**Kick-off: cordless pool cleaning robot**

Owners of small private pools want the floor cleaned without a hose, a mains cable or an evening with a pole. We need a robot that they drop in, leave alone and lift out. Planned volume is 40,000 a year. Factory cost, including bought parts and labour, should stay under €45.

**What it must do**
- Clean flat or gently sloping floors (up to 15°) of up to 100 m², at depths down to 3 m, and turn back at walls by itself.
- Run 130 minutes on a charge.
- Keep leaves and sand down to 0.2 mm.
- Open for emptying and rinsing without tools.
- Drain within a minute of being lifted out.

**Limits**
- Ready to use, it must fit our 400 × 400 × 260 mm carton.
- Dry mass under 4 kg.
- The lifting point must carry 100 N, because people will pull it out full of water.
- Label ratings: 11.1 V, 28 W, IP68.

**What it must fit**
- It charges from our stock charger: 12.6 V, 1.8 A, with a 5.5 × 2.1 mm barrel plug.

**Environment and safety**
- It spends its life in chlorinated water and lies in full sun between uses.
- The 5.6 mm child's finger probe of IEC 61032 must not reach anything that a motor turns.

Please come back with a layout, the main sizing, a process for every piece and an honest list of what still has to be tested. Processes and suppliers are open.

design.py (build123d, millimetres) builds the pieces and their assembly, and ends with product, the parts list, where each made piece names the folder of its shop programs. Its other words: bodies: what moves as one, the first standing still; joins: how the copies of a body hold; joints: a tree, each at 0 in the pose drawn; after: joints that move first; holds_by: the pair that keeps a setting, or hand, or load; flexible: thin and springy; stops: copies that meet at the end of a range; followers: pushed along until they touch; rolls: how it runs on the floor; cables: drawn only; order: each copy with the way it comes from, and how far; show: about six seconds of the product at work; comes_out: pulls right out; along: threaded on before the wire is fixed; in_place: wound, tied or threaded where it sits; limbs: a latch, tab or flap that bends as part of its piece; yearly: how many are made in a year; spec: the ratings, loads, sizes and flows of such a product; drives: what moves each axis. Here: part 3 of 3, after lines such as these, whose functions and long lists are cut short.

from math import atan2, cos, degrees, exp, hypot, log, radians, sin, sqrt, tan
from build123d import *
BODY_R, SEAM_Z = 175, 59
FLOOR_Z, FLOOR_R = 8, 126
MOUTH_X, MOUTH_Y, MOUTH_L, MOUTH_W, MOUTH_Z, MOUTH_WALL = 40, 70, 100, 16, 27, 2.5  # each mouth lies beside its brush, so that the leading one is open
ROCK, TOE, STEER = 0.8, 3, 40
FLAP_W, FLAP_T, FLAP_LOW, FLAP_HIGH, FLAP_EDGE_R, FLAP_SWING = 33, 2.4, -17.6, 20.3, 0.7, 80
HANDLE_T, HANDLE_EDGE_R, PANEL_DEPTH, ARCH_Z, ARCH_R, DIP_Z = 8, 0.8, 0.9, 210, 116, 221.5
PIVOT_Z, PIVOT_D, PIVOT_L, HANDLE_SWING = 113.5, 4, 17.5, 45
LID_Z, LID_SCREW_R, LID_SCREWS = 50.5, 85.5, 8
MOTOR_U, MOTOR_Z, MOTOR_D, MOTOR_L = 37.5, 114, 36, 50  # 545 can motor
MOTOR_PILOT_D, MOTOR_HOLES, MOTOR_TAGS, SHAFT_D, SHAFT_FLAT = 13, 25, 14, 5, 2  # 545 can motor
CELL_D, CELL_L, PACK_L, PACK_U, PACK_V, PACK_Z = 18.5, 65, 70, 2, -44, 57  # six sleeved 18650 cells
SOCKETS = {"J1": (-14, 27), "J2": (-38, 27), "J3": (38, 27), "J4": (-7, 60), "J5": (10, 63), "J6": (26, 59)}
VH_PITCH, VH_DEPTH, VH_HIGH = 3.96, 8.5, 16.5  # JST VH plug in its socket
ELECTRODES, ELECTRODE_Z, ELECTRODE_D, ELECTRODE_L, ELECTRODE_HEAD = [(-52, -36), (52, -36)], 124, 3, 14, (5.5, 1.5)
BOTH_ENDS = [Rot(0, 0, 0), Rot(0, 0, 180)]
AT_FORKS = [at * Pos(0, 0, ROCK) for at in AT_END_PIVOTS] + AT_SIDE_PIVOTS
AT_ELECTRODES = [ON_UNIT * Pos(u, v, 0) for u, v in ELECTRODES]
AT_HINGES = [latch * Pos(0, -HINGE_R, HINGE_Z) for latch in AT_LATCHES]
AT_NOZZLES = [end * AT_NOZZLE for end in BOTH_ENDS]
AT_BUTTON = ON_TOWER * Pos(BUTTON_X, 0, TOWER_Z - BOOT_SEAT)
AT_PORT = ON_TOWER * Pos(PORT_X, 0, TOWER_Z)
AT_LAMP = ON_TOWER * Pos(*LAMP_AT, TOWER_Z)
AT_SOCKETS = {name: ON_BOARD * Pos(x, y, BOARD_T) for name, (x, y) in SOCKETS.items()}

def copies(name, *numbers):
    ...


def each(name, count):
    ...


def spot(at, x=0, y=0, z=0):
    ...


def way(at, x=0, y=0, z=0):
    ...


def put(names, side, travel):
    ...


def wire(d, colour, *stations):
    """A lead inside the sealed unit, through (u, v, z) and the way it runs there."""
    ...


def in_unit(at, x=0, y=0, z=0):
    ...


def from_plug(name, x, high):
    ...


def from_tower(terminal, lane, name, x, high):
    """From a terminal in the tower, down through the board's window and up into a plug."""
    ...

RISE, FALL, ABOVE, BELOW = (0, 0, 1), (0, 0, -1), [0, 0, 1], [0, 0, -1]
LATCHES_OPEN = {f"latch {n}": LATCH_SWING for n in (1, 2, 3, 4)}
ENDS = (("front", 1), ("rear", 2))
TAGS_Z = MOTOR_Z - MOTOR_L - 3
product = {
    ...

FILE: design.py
    # Rails: the pack gives 11.1 V (9 to 12.6) at 2.5 A, 5 A on starting, through J1 and the 7.5 A fuse F1; U1 makes 5 V at 30 mA from it.
    # U1 is off until the button or the charger enables it, and the controller then holds it on. Switched off, the board takes about 20 microamps.
    # The charger's 12.6 V, 1.8 A comes from the socket through J4 and the back-to-back switch Q4, Q5, which is open at rest and keeps the socket dead in water.
    # The controller shuts it only while the pack's thermistor reads 0 to 45 C and the leak pins are dry, opens it each second to read pack and socket, and ends the charge when the pack is full.
    # Front motor: Q2 and D2, by J3. Rear motor: Q1 and D1, by J2. One runs at a time; by the shunt R1 the controller holds it to 5 A and sees a stall or a clogged filter. 20 AWG.
    # Button and lamp: J5. Water electrodes: J6, read by short pulses through C7, so that no direct current flows. 26 AWG. The buzzer sounds through the housing's wall.
    # Pack thermistor: J1, in 20 AWG like the pack's other two leads, since a JST VH contact crimps nothing under 22 AWG.
    # The Hall sensor U3 on the board reads the nearer of the handle's magnets, of either pole: 4.4 mT upright and 1.8 mT leaning, 260 mV apart.
    # A wall reverses the robot, and so does a timer of random length, which keeps it from settling on one round.
    # The button, a dry electrode, wet leak pins, a stall, a flat or hot pack or the charger switches Q1 and Q2 off. There are no brakes or encoders.
    # The leads are soldered to tags and end in crimped sleeves on the electrodes; neither is drawn
    "cables": [
        *[wire(d, colour, from_plug("J1", k * VH_PITCH, VH_HIGH), ((22 - k * VH_PITCH, 34, 66 + 2.2 * k), (0.75, 0.66, 0)), ((42, 41, 66 + 2.2 * k), (1, 0, 0)), ((63, 8, 70 + 2.2 * k), (0, -1, 0)),
               ((58, -28, 76 + 2.2 * k), (-0.35, -0.94, 0)), ((PACK_U + PACK_L / 2, PACK_V, 80 + 2.2 * k), (-1, 0, 0))) for d, colour, k in ((1.8, "red", -1), (1.8, "black", 0), (1.8, "white", 1))],
        *[lead for name, k in (("J3", -1), ("J2", 1)) for lead in (
            wire(1.8, "red", from_plug(name, -k * VH_PITCH / 2, VH_HIGH), ((k * (MOTOR_U + 1), SOCKETS[name][1], 71), FALL), ((k * MOTOR_U, MOTOR_TAGS + 1.75, TAGS_Z), (0, -1, 0))),
            wire(1.8, "black", from_plug(name, k * VH_PITCH / 2, VH_HIGH), ((k * (MOTOR_U - 6), SOCKETS[name][1], 71), FALL), ((k * (MOTOR_U - 10), 12, TAGS_Z), (0, -1, 0)),
                 ((k * (MOTOR_U - 10), -5, TAGS_Z), (0, -1, 0)), ((k * (MOTOR_U - 0.3), -MOTOR_TAGS, TAGS_Z), (k, 0, 0))))],
        *[wire(1.5, colour, *from_tower(in_unit(AT_PORT, 0, 1.5 * k, -13), -5.5 + k, "J4", -1.25 * k, 9.8)) for colour, k in (("red", 1), ("black", -1))],
        *[wire(1.1, "yellow", *from_tower(in_unit(AT_BUTTON, 2 * k, 0, -19.1), 2.5 - k, "J5", 2 - k, 8)) for k in (-1, 1)],
        *[wire(1.1, "blue", *from_tower(in_unit(AT_LAMP, 1.2 * k, 0, -9.2), -1.5 - k, "J5", -2 - k, 8)) for k in (-1, 1)],
        *[wire(1.1, "green", (in_unit(at, z=ELECTRODE_Z - ELECTRODE_L), FALL), ((60 * k, -22, 96), (0.35 * k, 0.94, 0)), ((64 * k, 4, 86), (0, 1, 0)), *under_board, (in_unit(AT_SOCKETS["J6"], -k, 0, 8), RISE))
          for at, k, under_board in zip(AT_ELECTRODES, (-1, 1), ([((-45, 48, 77), (0.8, 0.6, 0))], [((42, 47, 76), (-0.8, 0.6, 0)), ((-10, 59, 72), (-1, 0, 0))]))],
    ],
    "order": [
        put("Tray-1", ABOVE, 10),
        put("Ballast-1", ABOVE, 60), put("Ballast-2", ABOVE, 60), put("Ballast cover-1", ABOVE, 60),
        # the valves are pulled in from inside the weirs while these are still open
        put(each("Drain valve", 2), BELOW, 20), put(each("Drain screen", 2), ABOVE, 60), put("Filter seal-1", ABOVE, 20),
        put(each("Intake flap", 2), ABOVE, 40), put(each("Flap retainer", 2), ABOVE, 40), put(each("Retainer screw", 6), ABOVE, 45),
        *[step for n in (1, 2) for step in (
            {"group": f"brush {n}", "steps": [put(f"Brush holder-{n}", ABOVE, 10), put([f"Brush back-{n}", f"Brush strip-{n}"], ABOVE, 15)]}, put(f"@brush {n}", BELOW, 20))],
        put(each("Brush screw", 4), BELOW, 20),
        *[step for n, at in enumerate(AT_FORKS, 1) for step in (
            {"group": f"wheel {n}", "steps": [put(f"Wheel hub-{n}", ABOVE, 10), {"put": [f"Tyre-{n}"], "in_place": "poured"}]},  # the tyre is moulded onto its hub
            {"group": f"fork {n}", "steps": [put(f"Wheel fork-{n}", ABOVE, 10), put(f"@wheel {n}", BELOW, 45), put(f"Axle-{n}", way(at, x=1), 30)]}, put(f"@fork {n}", BELOW, 60))],
        put(each("Fork shim", 2), ABOVE, 20), put(each("Wave spring", 2), ABOVE, 20), put(each("Fork washer", 4), ABOVE, 20), put(each("Fork screw", 4), ABOVE, 25),
        {"group": "filter", "steps": [put("Filter mesh-1", ABOVE, 10), put("Filter frame-1", BELOW, 25)]},  # the frame is moulded onto the mesh
        put("@filter", ABOVE, 30),
        *[{"group": f"motor {n}", "steps": [put([f"Motor-{n}", f"Motor rotor-{n}"], ABOVE, 10), put(f"Motor plate-{n}", ABOVE, 45), put(copies("Motor screw", 2 * n - 1, 2 * n), ABOVE, 45)]} for n in (1, 2)],
        {"group": "board", "steps": [put("Main board-1", ABOVE, 10), put(each("Leak pin", 2), ABOVE, 50), put(["Battery plug-1", *each("Motor plug", 2), "Charge plug-1", "Control plug-1", "Electrode plug-1"], BELOW, 20)]},
        {"group": "lid", "steps": [put("Housing lid-1", ABOVE, 10), put(["Lid ring-1", "Foam pad-1", "Desiccant-1"], ABOVE, 25)]},
        {"group": "drive unit", "steps": [
            put("Motor housing-1", ABOVE, 10), put(["Charging socket-1", "Light pipe-1", *each("Electrode", 2)], ABOVE, 60),
            put(["Lamp-1", "Switch-1"], BELOW, 115), put("Switch nut-1", ABOVE, 20), put(["Button boot-1", "Port cap-1"], ABOVE, 20), put(["Boot ring-1", "Tether screw-1"], ABOVE, 20),
            put("@motor 1", BELOW, 95), put("@motor 2", BELOW, 95), put(each("Plate screw", 6), BELOW, 70), put("@board", BELOW, 55), put(each("Board screw", 4), BELOW, 65),
            # the greased seals go on once the pilots have centred the shafts, over a fitting sleeve
            put(copies("Shaft seal", 1, 2), ABOVE, 45), put(copies("Shaft seal", 3, 4), ABOVE, 45),
            put("Foam pad-2", BELOW, 65), put("Battery-1", BELOW, 65), put("@lid", BELOW, 25), put(each("Lid screw", LID_SCREWS), BELOW, 25),
            put(each("Inlet guard", 2), ABOVE, 55), put(each("Impeller", 2), ABOVE, 45), put(each("Impeller nut", 2), ABOVE, 35), put(each("Pump casing", 2), ABOVE, 45), put(each("Pump screw", 6), ABOVE, 55)]},
        {"group": "handle", "steps": [put("Handle half-1", ABOVE, 10), put(each("Magnet", 2), [0, 1, 0], 10), put("Handle half-2", [0, 1, 0], 10)]},
        *[{"group": f"nozzle {n}", "steps": [put(f"Nozzle frame-{n}", ABOVE, 10), put(f"Outlet flap-{n}", way(at, z=1), 15), put(f"Flap pin-{n}", [1, 0, 0], 40)]} for n, at in enumerate(AT_NOZZLES, 1)],
        {"group": "dome", "steps": [put("Dome-1", ABOVE, 10), *[{"put": [f"@nozzle {n}"], "path": [way(at, z=-4), [0, 0, -60]]} for n, at in enumerate(AT_NOZZLES, 1)],
                                    put(each("Nozzle screw", 2), BELOW, 45)]},
        {"group": "top half", "steps": [
            put("Shell-1", ABOVE, 10), put("@dome", ABOVE, 30), put(each("Dome screw", 4), BELOW, 110), put("@handle", ABOVE, 100), put(each("Pivot cup", 2), BELOW, 65), put(each("Cup screw", 4), BELOW, 70),
            put("Handle pin-1", [-1, 0, 0], 25), put("Handle pin-2", [1, 0, 0], 25), put("@drive unit", BELOW, 120), put(each("Mount screw", 4), BELOW, 80)]},
        put("@top half", ABOVE, 30),
        *[step for n, (at, k) in enumerate(zip(AT_HINGES, (-1, 1, -1, 1)), 1) for step in ({"put": [f"Latch-{n}"], "path": [[0, 0, 1], way(at, y=-25)]}, put(f"Latch pin-{n}", way(at, x=k), 40))],
    ],
    "show": [
        {"move": {"front impeller": 720, "front flap": FLAP_SWING, "front intake": 40, "rear intake": 40}, "seconds": 0.7},
        {"move": {"roll": 350, "front impeller": 3600, "handle": HANDLE_SWING}, "seconds": 1.8, "steady": True},
        {"move": {"handle": 0, "front flap": 0, "rear flap": FLAP_SWING, "rear impeller": 720}, "seconds": 0.7},
        {"move": {"roll": 0, "rear impeller": 3600, "handle": -HANDLE_SWING}, "seconds": 1.8, "steady": True},
        {"move": {"handle": 0, "rear flap": 0, "front intake": 0, "rear intake": 0}, "seconds": 0.4},
        {"move": {**LATCHES_OPEN, "front steering": STEER / 2, "rear steering": STEER / 2}, "seconds": 0.7},
        {"move": {"lift top": 60}, "seconds": 0.7},
    ],
    "spec": {
        "size": [2 * BODY_R, 2 * BODY_R, 230],
        "grams": 3400,
        # 28 W is one motor's rating; with a clean filter it draws 26 W
        "volts": 11.1, "watts": 28, "ip": 68, "run_hours": 2.17,
        "flows": [{"of": "water", "bar": 0.05, "in": spot(BOTH_ENDS[n - 1], MOUTH_X, -MOUTH_Y, FLOOR_Z + 2), "out": spot(AT_NOZZLES[n - 1], z=-2),
                   "open": {f"{end} intake": 45, f"{end} flap": FLAP_SWING}} for end, n in ENDS],
        # the flooded robot hangs on both halves of the handle; the whole load is put on one
        "loads": [{"on": "Handle half-1", "newtons": 100, "way": ABOVE, "at": [0, 0, ARCH_Z]}],
    },
}
